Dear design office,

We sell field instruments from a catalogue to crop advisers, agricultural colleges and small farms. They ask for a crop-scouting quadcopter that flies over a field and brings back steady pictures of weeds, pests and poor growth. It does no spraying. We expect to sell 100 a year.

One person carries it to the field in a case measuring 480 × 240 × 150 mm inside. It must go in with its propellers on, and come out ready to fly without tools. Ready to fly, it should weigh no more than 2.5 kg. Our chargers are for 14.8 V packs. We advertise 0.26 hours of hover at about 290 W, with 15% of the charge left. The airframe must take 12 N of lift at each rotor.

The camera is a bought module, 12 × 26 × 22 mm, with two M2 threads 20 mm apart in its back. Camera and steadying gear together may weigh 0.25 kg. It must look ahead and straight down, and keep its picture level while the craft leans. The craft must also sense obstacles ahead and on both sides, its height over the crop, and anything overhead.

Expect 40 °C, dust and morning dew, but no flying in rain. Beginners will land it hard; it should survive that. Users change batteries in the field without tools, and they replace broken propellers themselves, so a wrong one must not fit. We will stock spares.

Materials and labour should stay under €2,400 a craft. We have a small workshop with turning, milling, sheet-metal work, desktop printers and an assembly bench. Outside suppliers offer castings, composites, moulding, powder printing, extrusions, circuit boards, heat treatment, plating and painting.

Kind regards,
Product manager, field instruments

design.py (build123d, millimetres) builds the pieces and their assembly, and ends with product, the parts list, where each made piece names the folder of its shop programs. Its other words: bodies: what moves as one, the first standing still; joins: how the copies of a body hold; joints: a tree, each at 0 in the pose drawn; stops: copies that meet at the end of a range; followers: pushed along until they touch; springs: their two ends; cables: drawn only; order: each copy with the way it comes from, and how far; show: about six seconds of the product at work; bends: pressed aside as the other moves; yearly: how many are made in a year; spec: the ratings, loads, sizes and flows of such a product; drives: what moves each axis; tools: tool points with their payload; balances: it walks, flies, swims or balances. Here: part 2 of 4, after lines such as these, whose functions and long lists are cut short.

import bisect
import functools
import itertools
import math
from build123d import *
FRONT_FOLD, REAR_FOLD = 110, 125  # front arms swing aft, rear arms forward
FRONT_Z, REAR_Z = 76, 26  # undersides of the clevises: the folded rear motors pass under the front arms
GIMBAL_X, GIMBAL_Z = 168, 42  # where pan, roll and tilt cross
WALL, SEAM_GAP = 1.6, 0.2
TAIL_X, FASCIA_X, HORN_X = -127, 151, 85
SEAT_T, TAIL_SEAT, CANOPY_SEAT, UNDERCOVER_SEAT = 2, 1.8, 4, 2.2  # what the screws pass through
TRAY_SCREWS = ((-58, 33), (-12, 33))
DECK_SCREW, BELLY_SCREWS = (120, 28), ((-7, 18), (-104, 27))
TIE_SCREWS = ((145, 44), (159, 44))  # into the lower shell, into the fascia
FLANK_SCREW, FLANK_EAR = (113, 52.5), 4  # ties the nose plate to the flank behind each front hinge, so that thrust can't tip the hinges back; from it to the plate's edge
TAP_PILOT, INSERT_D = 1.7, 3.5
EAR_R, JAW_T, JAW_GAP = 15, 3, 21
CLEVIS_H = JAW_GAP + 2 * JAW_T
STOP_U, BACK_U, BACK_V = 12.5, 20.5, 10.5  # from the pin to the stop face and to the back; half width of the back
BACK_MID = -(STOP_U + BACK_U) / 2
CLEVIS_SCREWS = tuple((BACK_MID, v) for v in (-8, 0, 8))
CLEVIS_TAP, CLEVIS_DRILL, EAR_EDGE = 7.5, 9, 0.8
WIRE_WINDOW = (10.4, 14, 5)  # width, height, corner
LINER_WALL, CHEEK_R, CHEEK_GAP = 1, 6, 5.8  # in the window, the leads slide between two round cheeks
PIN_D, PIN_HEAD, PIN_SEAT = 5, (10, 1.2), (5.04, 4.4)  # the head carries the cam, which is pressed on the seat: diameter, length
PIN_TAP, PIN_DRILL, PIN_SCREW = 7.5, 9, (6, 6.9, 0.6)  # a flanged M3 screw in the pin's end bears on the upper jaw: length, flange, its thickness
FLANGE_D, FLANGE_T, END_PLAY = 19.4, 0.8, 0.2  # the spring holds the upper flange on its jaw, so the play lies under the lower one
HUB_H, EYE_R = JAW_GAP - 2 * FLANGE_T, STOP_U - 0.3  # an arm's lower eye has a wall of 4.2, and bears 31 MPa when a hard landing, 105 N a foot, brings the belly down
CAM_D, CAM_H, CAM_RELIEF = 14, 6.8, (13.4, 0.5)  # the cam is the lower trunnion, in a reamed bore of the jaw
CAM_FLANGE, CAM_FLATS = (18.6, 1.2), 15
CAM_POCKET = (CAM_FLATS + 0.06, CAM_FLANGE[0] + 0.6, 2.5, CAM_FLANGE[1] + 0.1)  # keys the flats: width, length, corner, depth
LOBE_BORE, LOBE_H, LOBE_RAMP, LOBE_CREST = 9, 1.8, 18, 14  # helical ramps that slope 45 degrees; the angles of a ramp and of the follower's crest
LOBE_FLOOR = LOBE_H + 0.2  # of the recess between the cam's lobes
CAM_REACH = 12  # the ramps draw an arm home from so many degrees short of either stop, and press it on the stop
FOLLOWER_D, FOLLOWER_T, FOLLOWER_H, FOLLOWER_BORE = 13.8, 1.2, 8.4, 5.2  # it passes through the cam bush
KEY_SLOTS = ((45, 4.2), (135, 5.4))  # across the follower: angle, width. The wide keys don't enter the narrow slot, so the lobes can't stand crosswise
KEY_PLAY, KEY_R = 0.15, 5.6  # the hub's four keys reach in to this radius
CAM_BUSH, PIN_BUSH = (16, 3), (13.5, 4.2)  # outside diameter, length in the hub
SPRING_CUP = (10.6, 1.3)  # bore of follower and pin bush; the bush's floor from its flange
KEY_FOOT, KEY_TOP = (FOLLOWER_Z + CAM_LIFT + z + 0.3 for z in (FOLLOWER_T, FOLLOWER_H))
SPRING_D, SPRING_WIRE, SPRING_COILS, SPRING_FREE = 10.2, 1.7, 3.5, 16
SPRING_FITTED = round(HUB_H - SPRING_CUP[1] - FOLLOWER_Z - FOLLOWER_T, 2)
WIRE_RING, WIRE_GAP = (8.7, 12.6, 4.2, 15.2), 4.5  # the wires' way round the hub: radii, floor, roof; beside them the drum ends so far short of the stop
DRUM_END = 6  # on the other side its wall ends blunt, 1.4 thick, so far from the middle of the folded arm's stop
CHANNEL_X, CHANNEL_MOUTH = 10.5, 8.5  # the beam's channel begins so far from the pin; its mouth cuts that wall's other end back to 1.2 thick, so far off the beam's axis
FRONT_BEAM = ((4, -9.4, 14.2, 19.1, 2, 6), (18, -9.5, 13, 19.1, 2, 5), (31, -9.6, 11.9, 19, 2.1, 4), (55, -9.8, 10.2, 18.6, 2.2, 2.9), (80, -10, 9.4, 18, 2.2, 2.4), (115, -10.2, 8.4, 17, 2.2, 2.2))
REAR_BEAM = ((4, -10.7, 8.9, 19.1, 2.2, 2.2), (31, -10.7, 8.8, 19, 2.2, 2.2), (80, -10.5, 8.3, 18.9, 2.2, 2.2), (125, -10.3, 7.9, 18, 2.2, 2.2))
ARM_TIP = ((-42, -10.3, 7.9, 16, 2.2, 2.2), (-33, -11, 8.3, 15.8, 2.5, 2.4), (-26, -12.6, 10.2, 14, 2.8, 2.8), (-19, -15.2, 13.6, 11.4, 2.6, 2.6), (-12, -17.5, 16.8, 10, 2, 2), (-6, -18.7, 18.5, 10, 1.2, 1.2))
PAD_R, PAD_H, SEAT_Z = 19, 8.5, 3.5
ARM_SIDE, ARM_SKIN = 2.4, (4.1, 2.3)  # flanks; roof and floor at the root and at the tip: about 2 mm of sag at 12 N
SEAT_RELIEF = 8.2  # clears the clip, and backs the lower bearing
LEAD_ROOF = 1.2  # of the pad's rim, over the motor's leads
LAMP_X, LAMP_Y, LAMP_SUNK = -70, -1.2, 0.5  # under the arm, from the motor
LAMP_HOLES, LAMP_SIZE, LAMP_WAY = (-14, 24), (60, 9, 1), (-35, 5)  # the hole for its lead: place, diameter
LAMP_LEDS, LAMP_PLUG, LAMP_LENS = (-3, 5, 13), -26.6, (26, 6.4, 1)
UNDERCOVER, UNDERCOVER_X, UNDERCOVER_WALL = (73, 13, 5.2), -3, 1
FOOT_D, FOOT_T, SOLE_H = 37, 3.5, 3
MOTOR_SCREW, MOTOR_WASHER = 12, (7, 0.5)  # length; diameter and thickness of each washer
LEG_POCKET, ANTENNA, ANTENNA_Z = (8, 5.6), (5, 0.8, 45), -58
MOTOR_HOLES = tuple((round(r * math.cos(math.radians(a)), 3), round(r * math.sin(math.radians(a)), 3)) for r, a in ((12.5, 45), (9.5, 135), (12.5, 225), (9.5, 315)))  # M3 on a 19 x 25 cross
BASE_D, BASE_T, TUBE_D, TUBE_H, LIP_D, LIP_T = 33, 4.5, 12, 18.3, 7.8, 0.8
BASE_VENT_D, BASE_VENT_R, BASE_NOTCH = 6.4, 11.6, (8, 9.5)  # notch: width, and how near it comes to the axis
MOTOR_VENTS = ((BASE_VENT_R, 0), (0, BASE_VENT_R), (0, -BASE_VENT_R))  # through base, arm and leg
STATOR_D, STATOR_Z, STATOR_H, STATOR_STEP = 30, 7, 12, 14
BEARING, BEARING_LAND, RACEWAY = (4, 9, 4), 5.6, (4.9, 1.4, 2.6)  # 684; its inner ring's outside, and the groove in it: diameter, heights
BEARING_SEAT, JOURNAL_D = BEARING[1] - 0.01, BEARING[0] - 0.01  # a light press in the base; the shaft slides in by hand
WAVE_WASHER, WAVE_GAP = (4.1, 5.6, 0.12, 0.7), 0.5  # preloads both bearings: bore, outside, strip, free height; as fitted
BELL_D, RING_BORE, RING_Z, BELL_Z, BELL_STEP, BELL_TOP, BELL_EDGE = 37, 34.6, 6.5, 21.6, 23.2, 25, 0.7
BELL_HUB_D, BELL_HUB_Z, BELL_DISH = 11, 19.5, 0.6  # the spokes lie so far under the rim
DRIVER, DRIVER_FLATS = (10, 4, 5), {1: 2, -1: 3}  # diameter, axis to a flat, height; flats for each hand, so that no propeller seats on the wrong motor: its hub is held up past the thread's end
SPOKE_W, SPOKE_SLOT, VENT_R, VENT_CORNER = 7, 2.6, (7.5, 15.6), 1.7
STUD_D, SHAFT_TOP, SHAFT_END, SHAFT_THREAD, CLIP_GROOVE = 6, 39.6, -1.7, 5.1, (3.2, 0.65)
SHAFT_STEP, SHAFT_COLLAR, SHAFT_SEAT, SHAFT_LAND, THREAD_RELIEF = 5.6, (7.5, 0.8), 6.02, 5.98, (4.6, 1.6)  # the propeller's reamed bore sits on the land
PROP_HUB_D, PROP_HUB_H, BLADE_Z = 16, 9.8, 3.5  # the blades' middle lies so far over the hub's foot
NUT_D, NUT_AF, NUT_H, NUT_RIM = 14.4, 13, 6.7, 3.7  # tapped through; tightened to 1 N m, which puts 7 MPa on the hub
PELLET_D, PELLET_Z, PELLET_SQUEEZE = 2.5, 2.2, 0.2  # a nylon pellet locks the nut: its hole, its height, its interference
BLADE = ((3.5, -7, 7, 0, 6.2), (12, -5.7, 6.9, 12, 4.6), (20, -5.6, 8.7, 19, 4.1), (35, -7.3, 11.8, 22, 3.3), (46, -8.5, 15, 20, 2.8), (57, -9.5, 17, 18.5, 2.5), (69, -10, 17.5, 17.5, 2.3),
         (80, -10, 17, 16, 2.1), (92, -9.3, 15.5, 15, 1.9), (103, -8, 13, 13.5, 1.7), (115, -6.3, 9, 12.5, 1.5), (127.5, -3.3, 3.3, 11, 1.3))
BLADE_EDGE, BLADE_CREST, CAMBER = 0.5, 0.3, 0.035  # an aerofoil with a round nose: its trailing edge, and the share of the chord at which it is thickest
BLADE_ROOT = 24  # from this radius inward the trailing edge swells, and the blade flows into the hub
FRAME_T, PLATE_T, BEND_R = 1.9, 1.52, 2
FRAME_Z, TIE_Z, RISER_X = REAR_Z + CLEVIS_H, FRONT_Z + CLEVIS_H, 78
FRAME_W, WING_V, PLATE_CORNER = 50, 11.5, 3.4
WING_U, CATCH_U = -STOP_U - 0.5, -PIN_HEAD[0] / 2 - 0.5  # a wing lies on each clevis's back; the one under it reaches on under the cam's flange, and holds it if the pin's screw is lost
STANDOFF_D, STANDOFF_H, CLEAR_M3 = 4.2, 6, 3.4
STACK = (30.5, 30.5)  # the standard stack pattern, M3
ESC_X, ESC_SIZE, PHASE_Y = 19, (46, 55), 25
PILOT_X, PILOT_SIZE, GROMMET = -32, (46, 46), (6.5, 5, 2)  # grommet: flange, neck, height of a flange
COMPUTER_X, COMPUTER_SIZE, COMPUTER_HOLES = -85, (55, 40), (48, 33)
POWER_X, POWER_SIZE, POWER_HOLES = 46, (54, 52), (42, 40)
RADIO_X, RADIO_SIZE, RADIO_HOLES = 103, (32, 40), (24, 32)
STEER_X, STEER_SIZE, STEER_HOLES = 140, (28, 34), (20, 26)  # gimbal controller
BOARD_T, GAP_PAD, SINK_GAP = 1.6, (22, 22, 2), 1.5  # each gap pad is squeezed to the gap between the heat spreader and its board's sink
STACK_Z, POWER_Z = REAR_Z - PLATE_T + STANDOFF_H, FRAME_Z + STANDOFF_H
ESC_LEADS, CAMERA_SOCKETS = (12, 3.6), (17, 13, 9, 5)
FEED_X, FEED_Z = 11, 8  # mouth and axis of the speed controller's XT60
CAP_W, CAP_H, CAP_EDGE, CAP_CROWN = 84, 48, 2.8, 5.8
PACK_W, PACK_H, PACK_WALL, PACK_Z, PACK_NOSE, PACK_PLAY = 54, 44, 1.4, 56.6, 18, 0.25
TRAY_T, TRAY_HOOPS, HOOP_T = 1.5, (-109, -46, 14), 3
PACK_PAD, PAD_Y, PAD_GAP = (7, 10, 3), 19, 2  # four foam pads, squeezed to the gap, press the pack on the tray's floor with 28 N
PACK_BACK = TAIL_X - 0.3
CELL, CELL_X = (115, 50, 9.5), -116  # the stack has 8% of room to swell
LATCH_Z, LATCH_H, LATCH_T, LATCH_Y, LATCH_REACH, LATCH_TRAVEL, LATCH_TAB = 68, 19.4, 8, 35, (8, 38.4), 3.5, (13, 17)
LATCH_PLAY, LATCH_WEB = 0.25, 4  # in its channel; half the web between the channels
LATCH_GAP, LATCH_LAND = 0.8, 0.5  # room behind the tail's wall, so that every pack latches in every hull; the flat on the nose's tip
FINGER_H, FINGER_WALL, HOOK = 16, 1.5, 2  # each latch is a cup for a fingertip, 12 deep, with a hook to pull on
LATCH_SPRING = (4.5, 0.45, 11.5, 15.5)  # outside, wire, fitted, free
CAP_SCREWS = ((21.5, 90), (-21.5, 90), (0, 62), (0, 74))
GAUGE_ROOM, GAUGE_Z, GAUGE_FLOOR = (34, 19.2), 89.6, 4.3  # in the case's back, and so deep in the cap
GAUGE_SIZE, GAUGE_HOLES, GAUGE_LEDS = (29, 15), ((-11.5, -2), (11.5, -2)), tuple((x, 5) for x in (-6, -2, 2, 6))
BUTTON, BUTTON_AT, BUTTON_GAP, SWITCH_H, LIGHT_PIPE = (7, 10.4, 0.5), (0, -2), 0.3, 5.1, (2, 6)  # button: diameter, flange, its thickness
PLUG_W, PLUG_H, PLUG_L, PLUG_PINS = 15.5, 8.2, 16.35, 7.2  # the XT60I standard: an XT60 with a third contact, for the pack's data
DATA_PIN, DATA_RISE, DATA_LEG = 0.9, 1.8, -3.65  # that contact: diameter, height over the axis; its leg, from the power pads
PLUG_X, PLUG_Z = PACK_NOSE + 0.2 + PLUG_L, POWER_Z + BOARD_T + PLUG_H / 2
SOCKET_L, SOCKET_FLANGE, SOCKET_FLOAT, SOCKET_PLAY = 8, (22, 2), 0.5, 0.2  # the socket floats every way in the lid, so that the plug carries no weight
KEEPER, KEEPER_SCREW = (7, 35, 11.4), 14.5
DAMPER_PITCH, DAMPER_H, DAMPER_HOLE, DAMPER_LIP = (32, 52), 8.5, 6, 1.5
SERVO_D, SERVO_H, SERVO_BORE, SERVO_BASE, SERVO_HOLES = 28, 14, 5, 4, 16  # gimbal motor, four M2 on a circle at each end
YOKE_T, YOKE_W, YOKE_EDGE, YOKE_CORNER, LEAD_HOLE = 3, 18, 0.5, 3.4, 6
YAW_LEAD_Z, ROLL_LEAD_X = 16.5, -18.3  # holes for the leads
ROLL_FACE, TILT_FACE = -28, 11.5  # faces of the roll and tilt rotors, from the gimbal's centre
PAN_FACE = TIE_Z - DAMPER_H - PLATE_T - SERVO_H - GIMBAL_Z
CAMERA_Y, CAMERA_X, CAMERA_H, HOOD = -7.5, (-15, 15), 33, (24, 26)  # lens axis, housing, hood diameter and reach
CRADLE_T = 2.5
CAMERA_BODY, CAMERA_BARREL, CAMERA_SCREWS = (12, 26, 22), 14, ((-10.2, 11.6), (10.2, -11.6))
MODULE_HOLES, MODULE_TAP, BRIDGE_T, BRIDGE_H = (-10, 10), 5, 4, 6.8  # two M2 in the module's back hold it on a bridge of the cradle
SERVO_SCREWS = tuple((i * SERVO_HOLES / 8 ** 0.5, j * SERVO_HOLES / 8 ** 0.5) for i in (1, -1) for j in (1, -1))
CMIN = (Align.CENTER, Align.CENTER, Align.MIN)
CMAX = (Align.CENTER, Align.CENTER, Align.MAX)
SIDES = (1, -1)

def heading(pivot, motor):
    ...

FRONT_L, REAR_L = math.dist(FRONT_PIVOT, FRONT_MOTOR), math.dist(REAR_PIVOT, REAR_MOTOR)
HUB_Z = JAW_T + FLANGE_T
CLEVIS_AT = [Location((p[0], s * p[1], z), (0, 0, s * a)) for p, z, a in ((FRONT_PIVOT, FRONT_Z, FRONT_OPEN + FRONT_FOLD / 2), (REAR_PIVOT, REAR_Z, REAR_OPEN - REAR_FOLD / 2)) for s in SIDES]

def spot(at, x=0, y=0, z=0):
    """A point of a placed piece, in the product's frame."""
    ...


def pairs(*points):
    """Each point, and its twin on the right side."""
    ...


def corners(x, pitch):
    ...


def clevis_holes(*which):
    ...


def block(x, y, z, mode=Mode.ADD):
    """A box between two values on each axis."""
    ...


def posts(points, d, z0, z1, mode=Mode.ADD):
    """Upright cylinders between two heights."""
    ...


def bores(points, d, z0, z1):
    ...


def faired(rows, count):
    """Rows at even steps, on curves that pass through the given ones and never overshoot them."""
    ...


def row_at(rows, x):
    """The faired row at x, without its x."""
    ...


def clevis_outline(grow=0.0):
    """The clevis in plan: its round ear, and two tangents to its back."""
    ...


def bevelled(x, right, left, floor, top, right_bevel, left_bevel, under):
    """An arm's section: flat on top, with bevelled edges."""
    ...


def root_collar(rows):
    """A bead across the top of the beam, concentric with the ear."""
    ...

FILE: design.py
@functools.cache
def left_arm(beam, length, swing, collar):
    rows = (*beam, *((length + r[0], *r[1:]) for r in ARM_TIP),
            *((length + PAD_R * math.sin(a), -PAD_R * math.cos(a), PAD_R * math.cos(a), 10, 1.2, 1.2) for a in map(math.radians, range(0, 80, 11))))
    places = [r[0] for r in faired(rows, 70)]
    stop = math.radians(180 - abs(swing) / 2)  # where the clevis's stop face looks from, at either end of the swing
    face = [(STOP_U * math.cos(stop) + v * math.sin(stop), STOP_U * math.sin(stop) - v * math.cos(stop)) for v in (math.sqrt(EAR_R ** 2 - STOP_U ** 2), 2.5)]
    (inner, outer, floor, roof), (root, tip) = WIRE_RING, ARM_SKIN
    lamp_screws = [(length + LAMP_X + x, LAMP_Y) for x in LAMP_HOLES]
    with BuildPart() as ring:
        posts([(0, 0)], 2 * outer, floor, roof)
        with Locations(Rot(0, 0, swing / 2) * Pos(-STOP_U, 0, floor)):  # only the lands over and under the wires meet the stop of the open arm
            Box(2 * WIRE_GAP, 2 * EAR_R, roof - floor, align=CMIN)
        with Locations(Rot(0, 0, -swing / 2) * Pos(-STOP_U, 0, floor)):
            Box(2 * WIRE_GAP, 2 * DRUM_END, roof - floor, align=CMIN)
        block((inner, CHANNEL_X), (0, math.copysign(CHANNEL_MOUTH, swing)), (floor, roof))
        bores([(0, 0)], 2 * inner, floor, roof)
    with BuildPart() as channel:
        add(Solid.make_loft([bevelled(x, r + ARM_SIDE, l - ARM_SIDE, skin, top - skin, rb - 1.1, lb - 1.1, 0.6)
                             for t in (k / 35 for k in range(36)) for x, skin in [(CHANNEL_X + (length - 31) * t, root + (tip - root) * t * t)]
                             for r, l, top, rb, lb in [row_at(rows, x)]]))
        bores(lamp_screws, 5, 0, 25)
    with BuildPart() as arm:
        add(Solid.make_loft([bevelled(x, r, l, -0.7, top, rb, lb, min(2.2, rb + 0.3)) for x in places for r, l, top, rb, lb in [row_at(rows, x)]]))
        with BuildSketch(Plane.XY.offset(-1)):  # the drum, with a stop shoulder for each end of the swing
            with BuildLine():
                ThreePointArc(face[0], (EAR_R, 0), (face[0][0], -face[0][1]))
                Polyline(*face, (0, 0), *((x, -y) for x, y in face[::-1]))
            make_face()
            Circle(EYE_R)
        extrude(amount=HUB_H + 1, dir=(0, 0, 1))
        split(bisect_by=Plane.XY)
        add(channel.part, mode=Mode.SUBTRACT)
        add(ring.part, mode=Mode.SUBTRACT)
        bores([(0, 0)], CAM_BUSH[0], 0, CAM_BUSH[1] + 0.3)
        bores([(0, 0)], FOLLOWER_D + 0.5, 0, KEY_TOP)
        bores([(0, 0)], PIN_BUSH[0], KEY_TOP, HUB_H)
        for z, d, flip in ((0, CAM_BUSH[0], 0), (HUB_H, PIN_BUSH[0], 180)):
            with Locations(Location((0, 0, z), (flip, 0, 0))):
                Cone(d / 2 + 0.3, d / 2, 0.3, align=CMIN, mode=Mode.SUBTRACT)
        # motor seat, with ways for the clip, the cooling air, the wires and the antenna lead
        bores([(length, 0)], 2 * PAD_R + 0.6, PAD_H, 20)
        bores([(length, 0)], BASE_D + 0.6, SEAT_Z, 20)
        bores([(length, 0)], SEAT_RELIEF, -1, SEAT_Z)
        bores([(length + x, y) for x, y in MOTOR_VENTS], BASE_VENT_D, -1, SEAT_Z)
        block((length - 24, length - 14), (-4.4, 4.4), (SEAT_Z, PAD_H - LEAD_ROOF), Mode.SUBTRACT)
        block((length - 24, length - 3), (-1.1, 1.1), (1.2, SEAT_Z + 0.5), Mode.SUBTRACT)
        block((length - 9, length - 3), (-1.1, 1.1), (-1, 2), Mode.SUBTRACT)
        # the lamp lies under the floor, which stays closed against twisting
        with BuildSketch():
            with Locations((length + LAMP_X + UNDERCOVER_X, LAMP_Y)):
                RectangleRounded(UNDERCOVER[0] + 0.4, UNDERCOVER[1] + 0.4, 3.2)
        extrude(amount=LAMP_SUNK, mode=Mode.SUBTRACT)
        bores([(length + LAMP_X + LAMP_WAY[0], LAMP_Y)], LAMP_WAY[1], 0, root + 1)
        bores(lamp_screws, TAP_PILOT, 0, 9)
        if collar:
            add(root_collar(rows))
    return arm.part


def handed_arm(beam, length, swing, side, collar=False):
    """Keys and motor holes lie alike on both sides, and are not mirrored."""
    with BuildPart() as keys:
        for angle, wide in KEY_SLOTS:
            with Locations(Location((0, 0, KEY_FOOT), (0, 0, angle))):
                Box(FOLLOWER_D + 1, wide - 2 * KEY_PLAY, KEY_TOP - KEY_FOOT, align=CMIN)
        bores([(0, 0)], 2 * KEY_R, KEY_FOOT, KEY_TOP)
    with BuildPart() as arm:
        add(left_arm(beam, length, swing, collar))
        if side < 0:
            mirror(about=Plane.XZ, mode=Mode.REPLACE)
        add(keys.part)
        bores([(length + x, y) for x, y in MOTOR_HOLES], CLEAR_M3, -1, SEAT_Z + 1)
    return arm.part


def make_front_left_arm():
    return handed_arm(FRONT_BEAM, FRONT_L, FRONT_FOLD, 1, collar=True)


def make_front_right_arm():
    return handed_arm(FRONT_BEAM, FRONT_L, FRONT_FOLD, -1, collar=True)


def make_rear_left_arm():
    return handed_arm(REAR_BEAM, REAR_L, -REAR_FOLD, 1)


def make_rear_right_arm():
    return handed_arm(REAR_BEAM, REAR_L, -REAR_FOLD, -1)


# ---- Propellers


def camber_line(row, hand):
    """Points (y, z, thickness) across a blade, from its nose. hand 1 turns anticlockwise and leads with its +Y edge."""
    radius, low, high, angle, thick = row
    chord, out = high - low, []
    edge = BLADE_EDGE + (thick - BLADE_EDGE) * max(0, 1 - radius / BLADE_ROOT) ** 2
    for aft in (math.sin(math.pi * k / 28) ** 2 for k in range(15)):
        t = aft if hand < 0 else 1 - aft
        z = BLADE_Z + hand * (t - 0.5) * chord * math.tan(math.radians(angle)) + CAMBER * chord * (4 * t * (1 - t) - 0.3)
        if aft < BLADE_CREST:
            deep = thick * math.sqrt(1 - (1 - aft / BLADE_CREST) ** 3)
        else:
            deep = thick - (thick - edge) * ((aft - BLADE_CREST) / (1 - BLADE_CREST)) ** 3
        out.append((low + t * chord, z, deep))
    return out


def propeller(hand, section=camber_line):
    sections = []
    for row in faired(BLADE, 22):
        upper, lower = ([Vector(row[0], y, z + s * t / 2) for y, z, t in section(row, hand)] for s in SIDES)
        skin = upper[:0:-1] + lower
        sections.append(Wire([Edge.make_spline(skin, parameters=list(range(len(skin)))), Edge.make_line(skin[-1], skin[0])]))
    r, half = PROP_HUB_D / 2, BLADE_Z
    with BuildPart() as prop:
        with BuildSketch(Plane.XZ):
            Polygon((0, 0), (r - 0.08, 0), (r, half), (r - 0.08, 2 * half), (0, 2 * half), align=None)
        revolve(axis=Axis.Z)
        with PolarLocations(0, 2):
            add(Solid.make_loft(sections))
        turned((0, 2 * half), (PROP_HUB_D - 1, 2 * half), (PROP_HUB_D - 1.2, PROP_HUB_H), (0, PROP_HUB_H))  # a collar over the blades, for the nut
        bores([(0, 0)], STUD_D, 0, PROP_HUB_H)
        extrude(driver_outline(hand, 0.12), DRIVER[2] + 0.3, mode=Mode.SUBTRACT)
    return prop.part


def make_propeller_ccw():
    return propeller(1)


def make_propeller_cw():
    return propeller(-1)


def turned(*profile):
    """Revolves an outline of (diameter, z) about Z."""
    with BuildSketch(Plane.XZ) as half:
        Polygon(*((d / 2, z) for d, z in profile), align=None)
    revolve(half.sketch, axis=Axis.Z)


# ---- Under the arms


def make_undercover():
    """A tray for the lamp, from its underside."""
    (length, width, high), wall, (long, wide, thick) = UNDERCOVER, UNDERCOVER_WALL, LAMP_LENS
    holes = [(x, 0) for x in LAMP_HOLES]
    with BuildPart() as cover:
        with BuildSketch():
            with Locations((UNDERCOVER_X, 0)):
                RectangleRounded(length, width, 3)
        extrude(amount=high)
        chamfer(cover.edges().group_by(Axis.Z)[0], 0.8)
        with BuildSketch(Plane.XY.offset(wall)):
            with Locations((UNDERCOVER_X, 0)):
                RectangleRounded(length - 2 * wall - 0.4, width - 2 * wall - 0.4, 1.8)
        extrude(amount=high, mode=Mode.SUBTRACT)
        posts(holes, 7, 0, high - LAMP_SIZE[2])
        for grow, height, mode in ((2.6, thick + 1, Mode.ADD), (0.3, thick, Mode.SUBTRACT), (-2, high, Mode.SUBTRACT)):
            with BuildSketch():
                with Locations((LAMP_LEDS[1], 0)):
                    SlotOverall(long + grow, wide + grow)
            extrude(amount=height, mode=mode)
        bores(holes, 4.7, 0, UNDERCOVER_SEAT)
        bores(holes, 2.5, 0, high)
    return cover.part


def make_lamp_lens():
    with BuildPart() as lens:
        with BuildSketch():
            SlotOverall(*LAMP_LENS[:2])
        extrude(amount=LAMP_LENS[2])
    return lens.part


def leg(height):
    """A dish under the motor seat that draws in to a hollow stem."""
    rows = ((0, FOOT_D / 2, FOOT_D / 2 - 0.01), (2.5, FOOT_D / 2 - 0.6, FOOT_D / 2 - 0.8), (5.5, 14, 12), (9, 10, 6.8), (16, 8, 5.1), (height, 5.7, 5.6))
    with BuildPart() as part:
        for depth, long, wide in faired(rows, 20):
            with BuildSketch(Plane.XY.offset(-depth)):
                Ellipse(long, wide)
        loft()
        with BuildSketch():
            RectangleRounded(*LEG_POCKET, 1.2)
        extrude(amount=3 - height, mode=Mode.SUBTRACT)
        block((-8, 0), (-1.1, 1.1), (-7, 0), Mode.SUBTRACT)
        bores(MOTOR_HOLES, MOTOR_WASHER[0] + 0.5, -height, -FOOT_T)
        bores(MOTOR_HOLES, CLEAR_M3, -FOOT_T, 0)
        bores(MOTOR_VENTS, BASE_VENT_D, -height, 0)
    return part.part


FRONT_LEG, REAR_LEG = FRONT_Z + HUB_Z - SOLE_H, REAR_Z + HUB_Z - SOLE_H


def make_front_leg():
    return leg(FRONT_LEG)


def make_rear_foot():
    return leg(REAR_LEG)


# ---- Folding hinge: a sprung follower rides over two lobes


def cam_pocket():
    with BuildSketch() as pocket:
        RectangleRounded(*CAM_POCKET[:3])
    return pocket.sketch


def make_clevis():
    with BuildPart() as clevis:
        extrude(clevis_outline(), CLEVIS_H, dir=(0, 0, 1))
        chamfer(clevis.edges().group_by(Axis.Z)[0] + clevis.edges().group_by(Axis.Z)[-1], EAR_EDGE)
        block((-STOP_U, EAR_R + 1), (-EAR_R - 1, EAR_R + 1), (JAW_T, JAW_T + JAW_GAP), Mode.SUBTRACT)
        with BuildSketch(Plane.YZ):
            with Locations((0, CLEVIS_H / 2)):
                RectangleRounded(*WIRE_WINDOW)
        extrude(amount=-BACK_U, mode=Mode.SUBTRACT)
        bores([(0, 0)], PIN_D, JAW_T, CLEVIS_H)
        bores([(0, 0)], CAM_D, 0, JAW_T)
        extrude(cam_pocket(), CAM_POCKET[3], mode=Mode.SUBTRACT)
        with Locations((0, 0, CAM_POCKET[3])):
            Cone(CAM_D / 2 + 0.3, CAM_D / 2, 0.3, align=CMIN, mode=Mode.SUBTRACT)
        for face in (Plane.XY.offset(CLEVIS_H), Plane(origin=(0, 0, 0), x_dir=(1, 0, 0), z_dir=(0, 0, -1))):
            with Locations(face), Locations(*CLEVIS_SCREWS):  # M3
                Cylinder(1.5, CLEVIS_TAP, align=CMAX, mode=Mode.SUBTRACT)
                Cylinder(1.25, CLEVIS_DRILL, align=CMAX, mode=Mode.SUBTRACT)
    return clevis.part


PIN_FIT = PIN_D - 0.02


def make_hinge_pin():
    """Its end lies flush with the upper jaw, so that the screw tightens on the pin and doesn't close the jaws."""
    (head, thick), (seat, length) = PIN_HEAD, PIN_SEAT
    with BuildPart() as pin:
        turned((0, -thick), (head - 0.6, -thick), (head, 0.3 - thick), (head, 0), (seat, 0), (seat, length), (PIN_FIT, length + 0.3),
               (PIN_FIT, CLEVIS_H - 0.3), (PIN_FIT - 0.6, CLEVIS_H), (0, CLEVIS_H))
        bores([(0, 0)], 3, CLEVIS_H - PIN_TAP, CLEVIS_H)  # M3
        bores([(0, 0)], 2.5, CLEVIS_H - PIN_DRILL, CLEVIS_H)
    return pin.part


def make_hinge_grommet():
    """Lines the window of a clevis, in whose frame it stands, right up to the stop face."""
    (wide, high, corner), reach = WIRE_WINDOW, BACK_U - STOP_U - 0.2

    def oval(grow, start):
        with BuildSketch(Plane.YZ.offset(start - BACK_U)) as outline:
            with Locations((0, CLEVIS_H / 2)):
                RectangleRounded(wide + 2 * grow, high + 2 * grow, corner + grow)
        return outline.sketch

    with BuildPart() as cheeks:
        posts(pairs((BACK_MID - 0.2, CHEEK_GAP / 2 + CHEEK_R)), 2 * CHEEK_R, 0, CLEVIS_H)
        extrude(oval(-LINER_WALL / 2, 0), reach, mode=Mode.INTERSECT)
    with BuildPart() as grommet:
        extrude(oval(1.2, -1), 1)
        extrude(oval(-0.15, 0), reach)
        extrude(oval(-LINER_WALL, -1), reach + 1, mode=Mode.SUBTRACT)
        fillet([edge for k in (0, -1) for edge in grommet.faces().sort_by(Axis.X)[k].inner_wires()[0].edges()], 0.4)
        add(cheeks.part)
    return grommet.part


BUSH_GRIP, BUSH_EDGE = 0.06, 0.3  # the seats are knurled, and drawn plain
CAM_FIT, CAM_BORE, CAM_BUSH_BORE, PIN_BUSH_BORE = CAM_D - 0.02, PIN_D + 0.01, CAM_D + 0.02, PIN_D + 0.02


def make_cam_bush():
    d, length, face, edge = CAM_BUSH[0] + BUSH_GRIP, CAM_BUSH[1], END_PLAY - FLANGE_T, BUSH_EDGE
    with BuildPart() as bush:
        turned((CAM_BUSH_BORE, face), (FLANGE_D - 2 * edge, face), (FLANGE_D, face + edge), (FLANGE_D, 0), (d, 0), (d, length - edge), (d - 2 * edge, length), (CAM_BUSH_BORE, length))
    return bush.part


def make_pin_bush():
    d, length, face, edge = PIN_BUSH[0] + BUSH_GRIP, PIN_BUSH[1], -FLANGE_T, BUSH_EDGE
    with BuildPart() as bush:
        turned((PIN_BUSH_BORE, face), (FLANGE_D - 2 * edge, face), (FLANGE_D, face + edge), (FLANGE_D, 0), (d, 0), (d, length - edge), (d - 2 * edge, length),
               (SPRING_CUP[0], length), SPRING_CUP, (PIN_BUSH_BORE, SPRING_CUP[1]))
    return bush.part

def valleys(crest):
    """What is cut from a face at z = 0, down to -LOBE_H, to leave two lobes along X whose crests span this angle."""
    def spoke(angle, depth):
        return Rot(0, 0, angle) * Wire.make_polygon([(r, 0, z) for r, z in ((LOBE_BORE / 2 - 1, -depth), (CAM_D / 2 + 1, -depth), (CAM_D / 2 + 1, 1), (LOBE_BORE / 2 - 1, 1))])
    with BuildPart() as valley:
        for start, way in ((crest / 2, 1), (180 - crest / 2, -1)):
            add(Solid.make_loft([spoke(start + way * LOBE_RAMP * k / 6, LOBE_H * k / 6) for k in range(7)]))
        add(Solid.revolve(Face(spoke(crest / 2 + LOBE_RAMP, LOBE_H)), 180 - crest - 2 * LOBE_RAMP, Axis.Z))
    with BuildPart() as both:
        with PolarLocations(0, 2):
            add(valley.part)
    return both.part


def cam_crest(swing):
    return swing - 2 * CAM_REACH - LOBE_CREST


def cam_flange():
    with BuildSketch() as flange:
        Circle(CAM_FLANGE[0] / 2)
        Rectangle(CAM_FLATS, 2 * CAM_FLANGE[0], mode=Mode.INTERSECT)
    return flange.sketch


def cam(swing):
    thick, (relief, wide), floor = CAM_FLANGE[1], CAM_RELIEF, CAM_H - LOBE_FLOOR
    with BuildPart() as part:
        extrude(cam_flange(), thick)
        turned((0, thick), (relief, thick), (relief, thick + wide), (CAM_FIT, thick + wide), (CAM_FIT, CAM_H - 0.3), (CAM_FIT - 0.6, CAM_H), (LOBE_BORE, CAM_H), (LOBE_BORE, floor), (0, floor))
        bores([(0, 0)], CAM_BORE, 0, CAM_H)
        add(valleys(cam_crest(swing)).moved(Pos(0, 0, CAM_H)), mode=Mode.SUBTRACT)
    return part.part


def make_front_cam():
    return cam(FRONT_FOLD)


def make_rear_cam():
    return cam(REAR_FOLD)


def make_cam_follower():
    """A cup for the spring, slotted for the hub's keys; its lobes hang under z = 0."""
    d, cup, top = FOLLOWER_D, SPRING_CUP[0], FOLLOWER_H
    with BuildPart() as follower:
        turned((FOLLOWER_BORE, 0), (LOBE_BORE, 0), (LOBE_BORE, -LOBE_H), (d, -LOBE_H), (d, top - 0.3), (d - 0.6, top), (cup, top), (cup, FOLLOWER_T), (FOLLOWER_BORE, FOLLOWER_T))
        add(valleys(LOBE_CREST).moved(Location((0, 0, -LOBE_H), (180, 0, 0))), mode=Mode.SUBTRACT)
        for angle, wide in KEY_SLOTS:
            with Locations(Location((0, 0, FOLLOWER_T), (0, 0, angle))):
                Box(d + 1, wide, top, align=CMIN, mode=Mode.SUBTRACT)
    return follower.part


def coil(outside, wire, length):
    with BuildPart() as spring:
        posts([(0, 0)], outside, 0, length)
        bores([(0, 0)], outside - 2 * wire, 0, length)
    return spring.part


def make_hinge_spring():
    return coil(SPRING_D, SPRING_WIRE, SPRING_FITTED)


# ---- Motor: an outrunner round a frameless 3012 set, 800 rpm/V

BEARING_TOP = TUBE_H - LIP_T
SPACER_D, SPACER_BORE, SPACER_H = BEARING[1] - 0.08, 7.3, BEARING_TOP - 2 * BEARING[2]
BELL_SPIGOT = RING_BORE - 0.04


def make_motor_base():
    wide, near = BASE_NOTCH
    with BuildPart() as base:
        turned((BEARING[1] + 0.6, 0), (BASE_D - 0.6, 0), (BASE_D, 0.3), (BASE_D, BASE_T - 0.3), (BASE_D - 0.6, BASE_T), (STATOR_STEP, BASE_T), (STATOR_STEP, STATOR_Z),
               (TUBE_D, STATOR_Z), (TUBE_D, TUBE_H - 0.4), (TUBE_D - 0.8, TUBE_H), (LIP_D, TUBE_H), (LIP_D, BEARING_TOP), (BEARING_SEAT, BEARING_TOP), (BEARING_SEAT, 0.3))
        bores(MOTOR_HOLES, 3, 0, BASE_T)  # M3
        bores(MOTOR_VENTS, BASE_VENT_D, 0, BASE_T)
        with BuildSketch():
            with Locations((-near - 10, 0)):
                SlotOverall(20, wide)
        extrude(amount=BASE_T, mode=Mode.SUBTRACT)
    return base.part


def make_bearing_spacer():
    with BuildPart() as spacer:
        turned((SPACER_BORE, 0), (SPACER_D, 0), (SPACER_D, SPACER_H), (SPACER_BORE, SPACER_H))
    return spacer.part


def make_motor_shaft():
    d, (groove, wide), (collar, thick), (relief, run_out) = JOURNAL_D, CLIP_GROOVE, SHAFT_COLLAR, THREAD_RELIEF
    shoulder, land, thread = BEARING_TOP + WAVE_GAP, BELL_TOP + DRIVER[2], SHAFT_TOP - SHAFT_THREAD
    with BuildPart() as shaft:
        turned((0, SHAFT_END), (d - 0.6, SHAFT_END), (d, SHAFT_END + 0.3), (d, -wide), (groove, -wide), (groove, 0), (d, 0), (d, shoulder), (SHAFT_STEP, shoulder),
               (SHAFT_STEP, BELL_HUB_Z - thick), (collar, BELL_HUB_Z - thick), (collar, BELL_HUB_Z), (SHAFT_SEAT, BELL_HUB_Z), (SHAFT_SEAT, land), (SHAFT_LAND, land),
               (SHAFT_LAND, thread - run_out - 0.3), (SHAFT_LAND - 0.4, thread - run_out), (relief, thread - run_out), (relief, thread),
               (STUD_D, thread), (STUD_D, SHAFT_TOP - 0.6), (STUD_D - 1.2, SHAFT_TOP), (0, SHAFT_TOP))
    return shaft.part


def make_wave_washer():
    """Three waves, at their free height, about z = 0."""
    bore, outside, strip, free = WAVE_WASHER
    waves = [Edge.make_spline([Vector(d / 2 * math.cos(a), d / 2 * math.sin(a), ((free - strip) * math.cos(3 * a) - strip) / 2) for a in (k * math.pi / 12 for k in range(24))], periodic=True)
             for d in (bore, outside)]
    with BuildPart() as washer:
        add(Solid.extrude(Face.make_surface_from_curves(*waves), (0, 0, strip)))
    return washer.part


def bell_vents():
    """Three windows, and a slot that splits each spoke in two."""
    with BuildSketch() as vents:
        Circle(VENT_R[1])
        Circle(VENT_R[0], mode=Mode.SUBTRACT)
        with PolarLocations(VENT_R[1] / 2 + 1, 3, 30):
            Rectangle(VENT_R[1] + 2, SPOKE_W, mode=Mode.SUBTRACT)
        fillet(vents.vertices(), VENT_CORNER)
        with PolarLocations(sum(VENT_R) / 2, 3, 30):
            SlotOverall(VENT_R[1] - VENT_R[0], SPOKE_SLOT)
    return vents.sketch


def driver_outline(hand, grow=0.0):
    with BuildSketch() as driver:
        Circle(DRIVER[0] / 2 + grow)
        with PolarLocations(DRIVER[1] + grow + 1, DRIVER_FLATS[hand], 90):
            Rectangle(2, DRIVER[0], mode=Mode.SUBTRACT)
    return driver.sketch


def bell(hand):
    seat, rim, dish = 2 * VENT_R[0], 2 * VENT_R[1], BELL_TOP - BELL_DISH
    with BuildPart() as part:
        turned((0, BELL_HUB_Z), (BELL_HUB_D, BELL_HUB_Z), (BELL_HUB_D, BELL_Z), (BELL_SPIGOT - 0.6, BELL_Z), (BELL_SPIGOT, BELL_Z + 0.3), (BELL_SPIGOT, BELL_STEP),
               (BELL_D, BELL_STEP), (BELL_D, BELL_TOP - BELL_EDGE), (BELL_D - 2 * BELL_EDGE, BELL_TOP), (rim, BELL_TOP), (rim, dish), (seat, dish), (seat, BELL_TOP), (0, BELL_TOP))
        extrude(driver_outline(hand).moved(Pos(0, 0, BELL_TOP)), DRIVER[2])
        extrude(bell_vents(), BELL_TOP, dir=(0, 0, 1), mode=Mode.SUBTRACT)
        bores([(0, 0)], STUD_D, 0, SHAFT_TOP)
        with Locations((0, 0, BELL_HUB_Z)):
            Cone(STUD_D / 2 + 0.3, STUD_D / 2, 0.3, align=CMIN, mode=Mode.SUBTRACT)
    return part.part


def make_motor_bell():
    return bell(1)


def make_left_hand_bell():
    return bell(-1)


def make_propeller_nut():
    with BuildPart() as nut:
        turned((STUD_D, 0), (NUT_D, 0), (NUT_D, NUT_H - 0.6), (NUT_D - 1.2, NUT_H), (STUD_D, NUT_H))  # M6
        with BuildSketch(Plane.XY.offset(NUT_RIM)):
            Circle(NUT_D)
            RegularPolygon(NUT_AF / 2, 6, major_radius=False, mode=Mode.SUBTRACT)
        extrude(amount=NUT_H, mode=Mode.SUBTRACT)
        with Locations(Plane.XZ), Locations((0, PELLET_Z)):
            Cylinder(PELLET_D / 2, NUT_D, align=CMAX, mode=Mode.SUBTRACT)
    return nut.part


def make_stator():
    with BuildPart() as stator:
        with BuildSketch(Plane.XY.offset(STATOR_Z)):
            Circle(STATOR_D / 2)
            Circle(STATOR_D / 2 - 1, mode=Mode.SUBTRACT)
            with PolarLocations(STATOR_D / 2, 12, 15):
                Rectangle(4, 1.6, mode=Mode.SUBTRACT)
            with PolarLocations(11, 12):
                Rectangle(7, 2)
            Circle(8)
            Circle(TUBE_D / 2 + 0.02, mode=Mode.SUBTRACT)
        extrude(amount=STATOR_H)
        with BuildSketch(Plane.YZ.offset(8.6), mode=Mode.PRIVATE) as turns:
            with Locations((0, STATOR_Z + STATOR_H / 2)):
                RectangleRounded(4.2, STATOR_H + 4, 1.9)
        with PolarLocations(0, 12):
            add(Solid.extrude(turns.sketch.face(), (4.8, 0, 0)))
        block((-14.5, -12), (-3.6, 3.6), (1, STATOR_Z - 1), Mode.ADD)  # the sleeve where the three leads leave
    return stator.part


def make_magnet_ring():
    with BuildPart() as ring:
        with BuildSketch(Plane.XY.offset(STATOR_Z)):
            Circle(RING_BORE / 2 + 0.1)
            Circle(STATOR_D / 2 + 0.25, mode=Mode.SUBTRACT)
            with PolarLocations(RING_BORE / 2 - 1, 14):
                Rectangle(4, 1.2, mode=Mode.SUBTRACT)
        extrude(amount=STATOR_H)
        turned((RING_BORE, RING_Z), (BELL_D, RING_Z), (BELL_D, BELL_STEP), (RING_BORE, BELL_STEP))
    return ring.part


# ---- Frame and plates

STACK_HOLES = [*corners(COMPUTER_X, COMPUTER_HOLES), *corners(PILOT_X, STACK), *corners(ESC_X, STACK)]
DAMPERS = corners(GIMBAL_X, DAMPER_PITCH)


def wing(k, u, side):
    """A point on the edge of a wing over or under clevis k."""
    return spot(CLEVIS_AT[k], u, side * WING_V)[:2]


def plate_outline(side, square=None):
    """A plate from the corners of its left side; those at x = square stay sharp, for a bend."""
    with BuildSketch() as plate:
        Polygon(*((x, -y) for x, y in side), *side[::-1], align=None)
        fillet([v for v in plate.vertices() if square is None or abs(v.X - square) > 0.01], PLATE_CORNER)
    return plate.sketch


def holes(points, d):
    with Locations(*[p[:2] for p in points]):
        Circle(d / 2, mode=Mode.SUBTRACT)


def frame_floor():
    """The frame's lower level, between the rear hinges and under the battery."""
    edge, end = FRAME_W / 2, RISER_X - BEND_R
    ears = [p for x, y in TRAY_SCREWS for p in ((x - 8, edge), (x - 4, y + 3.6), (x + 4, y + 3.6), (x + 8, edge))]
    with BuildSketch() as floor:
        add(plate_outline([wing(2, -37, 1), wing(2, WING_U, 1), wing(2, WING_U, -1), wing(2, -26, -1), (-80, edge), *ears, (end, edge)], end))
        for x, length, width in ((-78, 26, 22), (PILOT_X - 3, 34, 16), (6, 22, 16), (POWER_X + 1, 32, 16)):
            with Locations((x, 0)):
                RectangleRounded(length, width, 5, mode=Mode.SUBTRACT)
        holes(clevis_holes(2, 3), CLEAR_M3)
        holes(pairs(*TRAY_SCREWS), 2.9)
        holes(corners(POWER_X, POWER_HOLES), STANDOFF_D)
    return floor.sketch


def frame_deck():
    """The frame's upper level, between the front hinges."""
    edge, start = FRAME_W / 2, RISER_X + FRAME_T + BEND_R
    with BuildSketch() as deck:
        add(plate_outline([(start, edge), (104, edge), wing(0, -24, 1), wing(0, CATCH_U, 1), wing(0, CATCH_U, -1), wing(0, -18, -1)], start))
        with Locations((RADIO_X, 0)):
            RectangleRounded(26, 20, 5, mode=Mode.SUBTRACT)
        holes(clevis_holes(0, 1), CLEAR_M3)
        holes([*corners(RADIO_X, RADIO_HOLES), *pairs(DECK_SCREW)], STANDOFF_D)
    return deck.sketch


def make_frame():
    low, high, rear, front = FRAME_Z, FRONT_Z, RISER_X, RISER_X + FRAME_T
    with BuildPart() as frame:
        with BuildSketch(Plane.XZ) as riser:
            Polygon((rear - 5, low), (front, low), (front, high - FRAME_T), (front + 5, high - FRAME_T), (front + 5, high), (rear, high), (rear, low + FRAME_T), (rear - 5, low + FRAME_T), align=None)
            for corner, radius in (((front, low), BEND_R + FRAME_T), ((rear, high), BEND_R + FRAME_T), ((rear, low + FRAME_T), BEND_R), ((front, high - FRAME_T), BEND_R)):
                fillet(riser.vertices().sort_by_distance((*corner, 0))[0], radius)
        extrude(amount=FRAME_W / 2, both=True)
        extrude(frame_floor().moved(Pos(0, 0, low)), FRAME_T, dir=(0, 0, 1))
        extrude(frame_deck().moved(Pos(0, 0, high - FRAME_T)), FRAME_T, dir=(0, 0, 1))
    return frame.part


def make_heat_spreader():
    """Carries the boards in the belly, and ties the rear clevises' lower ends."""
    with BuildPart() as plate:
        with BuildSketch():
            add(plate_outline([wing(2, -36, 1), wing(2, CATCH_U, 1), wing(2, CATCH_U, -1), wing(2, -26, -1), (-78, 23), (ESC_X + 20.5, 23)]))
            with Locations((PILOT_X, 0)):
                RectangleRounded(34, 20, 5, mode=Mode.SUBTRACT)
            holes(clevis_holes(2, 3), CLEAR_M3)
            holes([*STACK_HOLES, *pairs(*BELLY_SCREWS)], STANDOFF_D)
        extrude(amount=PLATE_T, dir=(0, 0, 1))
    return plate.part


def make_nose_plate():
    """Carries the gimbal, and ties the front clevises' upper ends to each other and to the hull's flanks."""
    reach, wide = DAMPERS[0][0] + 6, DAMPERS[0][1] + 6
    ear = [(FLANK_SCREW[0] - FLANK_EAR, FLANK_SCREW[1] + s * FLANK_EAR) for s in (-1, 1)]
    with BuildPart() as plate:
        with BuildSketch():
            add(plate_outline([(124, 38), *ear, wing(0, WING_U, 0.75), wing(0, WING_U, -1), (149, 49), (164, 49), (165, wide), (reach, wide)]))
            with Locations((GIMBAL_X + 3, 0)):
                RectangleRounded(24, 32, 6, mode=Mode.SUBTRACT)
            holes(clevis_holes(0, 1), CLEAR_M3)
            holes(pairs(*TIE_SCREWS, FLANK_SCREW), 2.9)
            holes(corners(STEER_X, STEER_HOLES), STANDOFF_D)
            holes(DAMPERS, DAMPER_HOLE)
        extrude(amount=PLATE_T, dir=(0, 0, 1))
    return plate.part


def make_gimbal_plate():
    with BuildPart() as plate:
        with BuildSketch():
            Circle(SERVO_D / 2)
            for s in SIDES:
                SlotCenterToCenter(math.hypot(*DAMPER_PITCH), 11, rotation=s * heading((0, 0), DAMPER_PITCH))
            holes(corners(0, DAMPER_PITCH), DAMPER_HOLE)
            holes(SERVO_SCREWS, 2.3)
            holes([(0, 0)], LEAD_HOLE)
        extrude(amount=PLATE_T)
    return plate.part


# ---- Gimbal, about the point where its axes cross

ROLL_BACK, TILT_BACK = ROLL_FACE - SERVO_H, TILT_FACE + SERVO_H


def yoke_outline(points, inside, outside):
    """An arm's side: its inside corners take the cutter's radius, its outside ones are full."""
    with BuildSketch() as outline:
        Polygon(*points, align=None)
        for group, radius in ((inside, YOKE_CORNER), (outside, YOKE_CORNER + YOKE_T - 2)):
            fillet([outline.vertices().sort_by_distance((*points[k], 0))[0] for k in group], radius)
    return outline.sketch


def yaw_outline():
    end, under, back = YOKE_W / 2, PAN_FACE - YOKE_T, ROLL_BACK - YOKE_T
    return yoke_outline(((end, under), (end, PAN_FACE), (-11, PAN_FACE), (-22, 28.5), (back, 26), (back, -end), (ROLL_BACK, -end), (ROLL_BACK, 22.5), (-21, 25), (-10, under)), (3, 7, 9), (2, 4, 8))


def roll_outline():
    end, front, outside = YOKE_W / 2, ROLL_FACE + YOKE_T, TILT_BACK + YOKE_T
    return yoke_outline(((front, -end), (front, TILT_BACK), (end, TILT_BACK), (end, outside), (ROLL_FACE, outside), (ROLL_FACE, -end)), (1,), (4,))


def servo_holes(face, depth):
    """Holes for a gimbal motor's screws and leads, into the face of a plane."""
    with Locations(face):
        Cylinder(LEAD_HOLE / 2, depth, align=CMAX, mode=Mode.SUBTRACT)
        with Locations(*SERVO_SCREWS):
            Cylinder(1.15, depth, align=CMAX, mode=Mode.SUBTRACT)


def make_yaw_arm():
    with BuildPart() as arm:
        extrude(Plane.XZ * yaw_outline(), YOKE_W / 2, both=True)
        chamfer(arm.edges().group_by(Axis.Y)[0] + arm.edges().group_by(Axis.Y)[-1], YOKE_EDGE)
        servo_holes(Plane.XY.offset(PAN_FACE), YOKE_T + 0.5)
        servo_holes(Plane.YZ.offset(ROLL_BACK), YOKE_T)
        with Locations(Plane.YZ.offset(ROLL_BACK + 1)), Locations((0, YAW_LEAD_Z)):
            Cylinder(LEAD_HOLE / 2, YOKE_T + 1, align=CMAX, mode=Mode.SUBTRACT)
    return arm.part


def make_roll_arm():
    with BuildPart() as arm:
        extrude(roll_outline(), YOKE_W / 2, both=True)
        chamfer(arm.edges().group_by(Axis.Z)[0] + arm.edges().group_by(Axis.Z)[-1], YOKE_EDGE)
        servo_holes(Plane.YZ.offset(ROLL_FACE + YOKE_T), YOKE_T)
        servo_holes(Plane.XZ.offset(-TILT_BACK), YOKE_T)
        with Locations(Plane.XZ.offset(-TILT_BACK + 1)), Locations((ROLL_LEAD_X, 0)):
            Cylinder(LEAD_HOLE / 2, YOKE_T + 1, align=CMAX, mode=Mode.SUBTRACT)
    return arm.part


@functools.cache
def camera_housing():
    """Both halves, before they are parted through the lens's axis."""
    wide, (hood, reach) = 2 * (TILT_FACE - CAMERA_Y), HOOD
    middle, front = Plane.XZ.offset(-CAMERA_Y), Plane.YZ.shift_origin((0, CAMERA_Y, 0))
    with BuildPart() as room:
        with BuildSketch(middle):
            RectangleRounded(CAMERA_X[1] - CAMERA_X[0] - 2.8, CAMERA_H - 2.8, 5.6)
        extrude(amount=wide / 2 - CRADLE_T, both=True)
        with Locations(middle), Locations(*CAMERA_SCREWS):
            Cylinder(3.5, wide, mode=Mode.SUBTRACT)
    with BuildPart() as housing:
        with BuildSketch(middle):
            RectangleRounded(CAMERA_X[1] - CAMERA_X[0], CAMERA_H, 7)
        extrude(amount=wide / 2, both=True)
        fillet(housing.edges().group_by(Axis.Y)[0] + housing.edges().group_by(Axis.Y)[-1], 2)
        with Locations(front):
            Cylinder(hood / 2, reach, align=CMIN)
        add(room.part, mode=Mode.SUBTRACT)
        with Locations(front):
            Cylinder(CAMERA_BARREL / 2 + 0.1, reach, align=CMIN, mode=Mode.SUBTRACT)
            with Locations((0, 0, reach)):
                Cone(CAMERA_BARREL / 2 + 0.1, hood / 2 - 1.4, 4, align=CMAX, mode=Mode.SUBTRACT)
    return housing.part


def make_camera_cradle():
    with BuildPart() as cradle:
        add(camera_housing())
        split(bisect_by=Plane.XZ.offset(-CAMERA_Y), keep=Keep.BOTTOM)
        seat = -CAMERA_BODY[0] / 2
        block((seat - BRIDGE_T, seat), (CAMERA_Y - CAMERA_BODY[1] / 2, CAMERA_Y), (-BRIDGE_H / 2, BRIDGE_H / 2))
        block((CAMERA_X[0] + 1, seat), (CAMERA_Y, TILT_FACE - CRADLE_T), (-BRIDGE_H / 2, BRIDGE_H / 2))
        with Locations(Plane.YZ.offset(seat - BRIDGE_T)), Locations(*[(CAMERA_Y + y, 0) for y in MODULE_HOLES]):
            Cylinder(1.15, BRIDGE_T, align=CMIN, mode=Mode.SUBTRACT)
            Cylinder(2.25, 2 * BRIDGE_T, align=CMAX, mode=Mode.SUBTRACT)
        servo_holes(Plane.XZ.offset(3.5 - TILT_FACE), 3.5)
        with Locations(Plane.XZ.offset(-CAMERA_Y)), Locations(*CAMERA_SCREWS):
            Cylinder(TAP_PILOT / 2, 8, align=CMAX, mode=Mode.SUBTRACT)
    return cradle.part


def make_camera_cover():
    with BuildPart() as cover:
        add(camera_housing())
        split(bisect_by=Plane.XZ.offset(-CAMERA_Y), keep=Keep.TOP)
        with Locations(Plane.XZ.offset(-CAMERA_Y)), Locations(*CAMERA_SCREWS):
            Cylinder(1.25, 3, align=CMIN, mode=Mode.SUBTRACT)
            with Locations((0, 0, 3)):
                Cylinder(2.4, 20, align=CMIN, mode=Mode.SUBTRACT)
    return cover.part


PACK_MID, LID_X, PACK_ROOF = PACK_Z + PACK_H / 2, PACK_NOSE - 2, PACK_Z + PACK_H + PAD_GAP
LATCH_BACK, LATCH_KEEP = PACK_BACK + LATCH_PLAY, TAIL_X + WALL + LATCH_GAP  # the nose lies behind the tail's wall
LATCH_AXIS = LATCH_BACK + LATCH_T / 2
GAUGE_RISE = BUTTON[2] + BUTTON_GAP + SWITCH_H  # from the gauge board to the floor of the cap
GAUGE_AT = Location(Plane((PACK_BACK - GAUGE_FLOOR + GAUGE_RISE, 0, GAUGE_Z), x_dir=(0, -1, 0), z_dir=(-1, 0, 0)))  # the board's top, which looks aft
SOCKET_HOLE = (PLUG_W + 2 * SOCKET_FLOAT, PLUG_H + 2 * SOCKET_FLOAT)


def pack_section(x, grow):
    """The case's outline across X, grown or shrunk."""
    with BuildSketch(Plane.YZ.offset(x)) as outline:
        with Locations((0, PACK_MID)):
            RectangleRounded(PACK_W + 2 * grow, PACK_H + 2 * grow, max(2.2 + grow, 0.6))
    return outline.sketch


def make_battery_case():
    wall, channel, (wide, high) = CELL_X - PACK_WALL, LATCH_H / 2 + LATCH_PLAY, GAUGE_ROOM
    with BuildPart() as case:
        extrude(pack_section(PACK_BACK, 0), LID_X - PACK_BACK)
        extrude(pack_section(CELL_X, -PACK_WALL), LID_X - CELL_X, mode=Mode.SUBTRACT)
        block((PACK_BACK, wall), (-wide / 2, wide / 2), (GAUGE_Z - high / 2, GAUGE_Z + high / 2), Mode.SUBTRACT)  # takes the cap's pilot and the gauge
        block((wall, CELL_X), (-5, 5), (GAUGE_Z + high / 2 - 3.2, GAUGE_Z + high / 2), Mode.SUBTRACT)  # for the gauge's lead
        for s in SIDES:  # the latches' channels, with a peg for each spring
            block((PACK_BACK, LATCH_BACK + LATCH_T + LATCH_PLAY), (s * LATCH_WEB, s * PACK_W), (LATCH_Z - channel, LATCH_Z + channel), Mode.SUBTRACT)
        with Locations(Location((LATCH_AXIS, 0, LATCH_Z), (90, 0, 0))):
            Cylinder(1.5, 2 * LATCH_WEB + 4)
        with Locations(Plane.YZ.offset(PACK_BACK)), Locations(*CAP_SCREWS):
            Cylinder(TAP_PILOT / 2, 8.5, align=CMIN, mode=Mode.SUBTRACT)
    return case.part


def make_battery_lid():
    with BuildPart() as lid:
        extrude(pack_section(LID_X, 0), PACK_NOSE - LID_X)
        extrude(pack_section(LID_X, -PACK_WALL - 0.1), -3)
        extrude(pack_section(LID_X, -PACK_WALL - 1.3), -3, mode=Mode.SUBTRACT)
        chamfer(lid.edges().group_by(Axis.X)[-1], 1.2)
        with BuildSketch(Plane.YZ.offset(LID_X)):
            with Locations((0, PLUG_Z)):
                Rectangle(*SOCKET_HOLE)
                with Locations((KEEPER_SCREW, 0), (-KEEPER_SCREW, 0)):
                    Circle(1.25)
        extrude(amount=PACK_NOSE - LID_X, mode=Mode.SUBTRACT)
    return lid.part


def make_socket_keeper():
    """Straddles the socket behind its flange. Its origin is on the socket's axis, at the inside of the lid."""
    (deep, wide, high), (flange, thick), half = KEEPER, SOCKET_FLANGE, SOCKET_HOLE[1] / 2
    with BuildPart() as keeper:
        block((-deep, 0), (-wide / 2, wide / 2), (-half, high - half))
        for reach, span in ((deep, SOCKET_HOLE[0]), (thick + 2 * SOCKET_PLAY, flange + 2 * SOCKET_FLOAT)):
            block((-reach, 0), (-span / 2, span / 2), (-half, half), Mode.SUBTRACT)
        with Locations(Plane.YZ), Locations((KEEPER_SCREW, 0), (-KEEPER_SCREW, 0)):
            Cylinder(TAP_PILOT / 2, deep - 1, align=CMAX, mode=Mode.SUBTRACT)
    return keeper.part


def make_battery_cap():
    half, (near, far), (wide, high) = CAP_W / 2, LATCH_TAB, GAUGE_ROOM
    with BuildPart() as cap:
        with BuildSketch(Plane.XY.offset(PACK_Z - 5)):
            with BuildLine():
                ThreePointArc((PACK_BACK - CAP_EDGE, half + 0.5), (PACK_BACK - CAP_CROWN, 0), (PACK_BACK - CAP_EDGE, -half - 0.5))
                Polyline((PACK_BACK - CAP_EDGE, -half - 0.5), (PACK_BACK, -half - 0.5), (PACK_BACK, half + 0.5), (PACK_BACK - CAP_EDGE, half + 0.5))
            make_face()
        extrude(amount=CAP_H + 10, dir=(0, 0, 1))
        with BuildSketch(Plane.YZ.offset(PACK_BACK + 1)) as face:
            with Locations((0, PACK_MID)):
                Rectangle(CAP_W, CAP_H)
            fillet(face.vertices().group_by(Axis.Y)[-1], 15)
            fillet(face.vertices().group_by(Axis.Y)[0], 6)
        extrude(amount=-10, mode=Mode.INTERSECT)
        for inside, start, mode in ((0.3, PACK_BACK, Mode.ADD), (1.6, PACK_BACK - GAUGE_FLOOR, Mode.SUBTRACT)):  # a pilot, and in it the gauge's room
            block((start, PACK_BACK + 2), (inside - wide / 2, wide / 2 - inside), (GAUGE_Z - high / 2 + inside, GAUGE_Z + high / 2 - inside), mode)
        with Locations(GAUGE_AT):
            with Locations(*GAUGE_HOLES):
                Cylinder(2.6, GAUGE_RISE, align=CMIN)
                Cylinder(TAP_PILOT / 2, GAUGE_RISE, align=CMIN, mode=Mode.SUBTRACT)
            for places, d in (([BUTTON_AT], BUTTON[0] + 1.6), (GAUGE_LEDS, LIGHT_PIPE[0] + 0.15)):
                with Locations(*places):
                    Cylinder(d / 2, 2 * GAUGE_RISE, align=CMIN, mode=Mode.SUBTRACT)
        with BuildSketch(Plane.YZ.offset(PACK_BACK)):  # a slot that stops each latch's tab, and a window for the finger
            for s in SIDES:
                with Locations((s * (near - LATCH_TRAVEL + far) / 2, LATCH_Z)):
                    Rectangle(far - near + LATCH_TRAVEL, LATCH_H + 2 * LATCH_PLAY)
                with Locations((s * (near + LATCH_Y - FINGER_WALL) / 2, LATCH_Z)):
                    RectangleRounded(LATCH_Y - FINGER_WALL - near, FINGER_H, 3.5)
        extrude(amount=-2 * CAP_CROWN, mode=Mode.SUBTRACT)
        with Locations(Plane.YZ.offset(PACK_BACK)), Locations(*CAP_SCREWS):
            Cylinder(1.25, 2, align=CMAX, mode=Mode.SUBTRACT)
            with Locations((0, 0, -2)):
                Cylinder(2.4, 6, align=CMAX, mode=Mode.SUBTRACT)
    return cap.part


def make_battery_latch():
    (inner, tip), (near, far), front, end = LATCH_REACH, LATCH_TAB, LATCH_BACK + LATCH_T, PACK_BACK - 5
    with BuildPart() as latch:
        block((LATCH_BACK, front), (inner, LATCH_Y), (-LATCH_H / 2, LATCH_H / 2))
        block((end, LATCH_BACK), (near, far), (-LATCH_H / 2, LATCH_H / 2))
        block((LATCH_BACK, front - FINGER_WALL), (far, LATCH_Y - FINGER_WALL), (-FINGER_H / 2, FINGER_H / 2), Mode.SUBTRACT)
        with BuildSketch():  # nose, hook and two ribs
            Polygon((front, LATCH_Y), (LATCH_KEEP + LATCH_LAND, tip), (LATCH_KEEP, tip), (LATCH_KEEP, LATCH_Y), align=None)
            Polygon((end, far), (end + 2.6, far), (end + 1.4, far + HOOK), (end, far + HOOK), align=None)
            with Locations((end + 5, far), (end + 8, far)):
                Circle(0.7)
        extrude(amount=FINGER_H / 2 - 0.5, both=True)
        with Locations(Plane.XZ.offset(-inner)), Locations((LATCH_AXIS, 0)):
            Cylinder(LATCH_SPRING[0] / 2 + 0.25, LATCH_WEB + LATCH_SPRING[2] - inner, align=CMAX, mode=Mode.SUBTRACT)
    return latch.part


def make_latch_spring():
    return coil(*LATCH_SPRING[:3])


def make_battery_tray():
    floor, inner = FRAME_Z + FRAME_T, PACK_W / 2 + PACK_PLAY
    outer, start = inner + TRAY_T, TRAY_HOOPS[0] - 4
    with BuildPart() as tray:
        block((start, PACK_NOSE), (-outer, outer), (floor, floor + 9))
        for x, thick in zip(TRAY_HOOPS, (HOOP_T, TRAY_T, HOOP_T)):  # the end hoops carry the pads
            block((x - 4, x + 4), (-outer, outer), (floor, PACK_ROOF + thick))
        block((start, PACK_NOSE), (-inner, inner), (PACK_Z, PACK_ROOF), Mode.SUBTRACT)
        for a, b in zip(TRAY_HOOPS, TRAY_HOOPS[1:]):
            block((a + 4, b - 4), (-19, 19), (floor, PACK_Z), Mode.SUBTRACT)
        chamfer(tray.faces().sort_by(Axis.X)[0].inner_wires()[0].edges(), 0.5)  # leads the battery in
        for s in SIDES:  # stops
            block((PACK_NOSE, PACK_NOSE + TRAY_T), (s * 21, s * outer), (PACK_Z + 12, PACK_ROOF + HOOP_T))
        for x, y in pairs(*TRAY_SCREWS):
            block((x - 3.5, x + 3.5), (math.copysign(outer, y), y), (floor, floor + TRAY_T))
        posts(pairs(*TRAY_SCREWS), 7, floor, floor + TRAY_T)
        bores(pairs(*TRAY_SCREWS), 2.9, floor, floor + TRAY_T)
    return tray.part


# ---- Circuit boards of the maker's own, bare


def bare_board(size, thick, points, d, corner=3):
    with BuildPart() as board:
        with BuildSketch():
            RectangleRounded(*size, corner)
            holes(points, d)
        extrude(amount=thick)
    return board.part


PLUG_PADS, LEAD_PADS, LEAD_PAD_HOLE = pairs((PLUG_X - POWER_X, PLUG_PINS / 2)), pairs(ESC_LEADS), 3
DATA_PAD = (PLUG_X - POWER_X + DATA_LEG, 0)


def make_power_board():
    with BuildPart() as board:
        add(bare_board(POWER_SIZE, BOARD_T, corners(0, POWER_HOLES), 3.2))
        bores(PLUG_PADS, 2.7, 0, BOARD_T)
        bores(LEAD_PADS, LEAD_PAD_HOLE, 0, BOARD_T)
        with BuildSketch(), Locations(DATA_PAD):
            SlotOverall(2, 1, rotation=90)
        extrude(amount=BOARD_T, mode=Mode.SUBTRACT)
    return board.part


def make_flight_controller():
    return bare_board(PILOT_SIZE, BOARD_T, corners(0, STACK), GROMMET[1])


def make_lamp_board():
    return bare_board(LAMP_SIZE[:2], LAMP_SIZE[2], [(x, 0) for x in LAMP_HOLES], 2.4, 1.5)


def make_gauge_board():
    return bare_board(GAUGE_SIZE, BOARD_T, GAUGE_HOLES, 2.4, 1.5)


# ---- Bought units


def module(size, pitch, d, *parts):
    """A board with its holes, and boxes (x, y, z ranges) for its shields and sockets."""
    with BuildPart() as unit:
        add(bare_board(size, BOARD_T, corners(0, pitch), d))
        for x, y, z in parts:
            block(x, y, z)
    return unit.part


SINK = ((-11, 11), (-11, 11), (REAR_Z + SINK_GAP - STACK_Z, 0))  # what lies on the gap pad

def make_speed_controller():
    """With the plug of its battery leads in place."""
    end, wide, high = ESC_SIZE[0] / 2, (-PLUG_W / 2, PLUG_W / 2), (FEED_Z - PLUG_H / 2, FEED_Z + PLUG_H / 2)
    sockets = [((i * (end - 11), i * end), (j * (PHASE_Y - 2.5), j * (PHASE_Y + 2.5)), (BOARD_T, 13)) for i in SIDES for j in SIDES]
    feed = [((FEED_X - 14, FEED_X), wide, (BOARD_T, high[1])), ((FEED_X, end), wide, high)]
    return module(ESC_SIZE, STACK, 3.2, SINK, ((-10, 6), (-20, 20), (BOARD_T, 4.5)), ((-end, 5 - end), (-9.5, 0.5), (BOARD_T, 5.5)), *feed, *sockets)
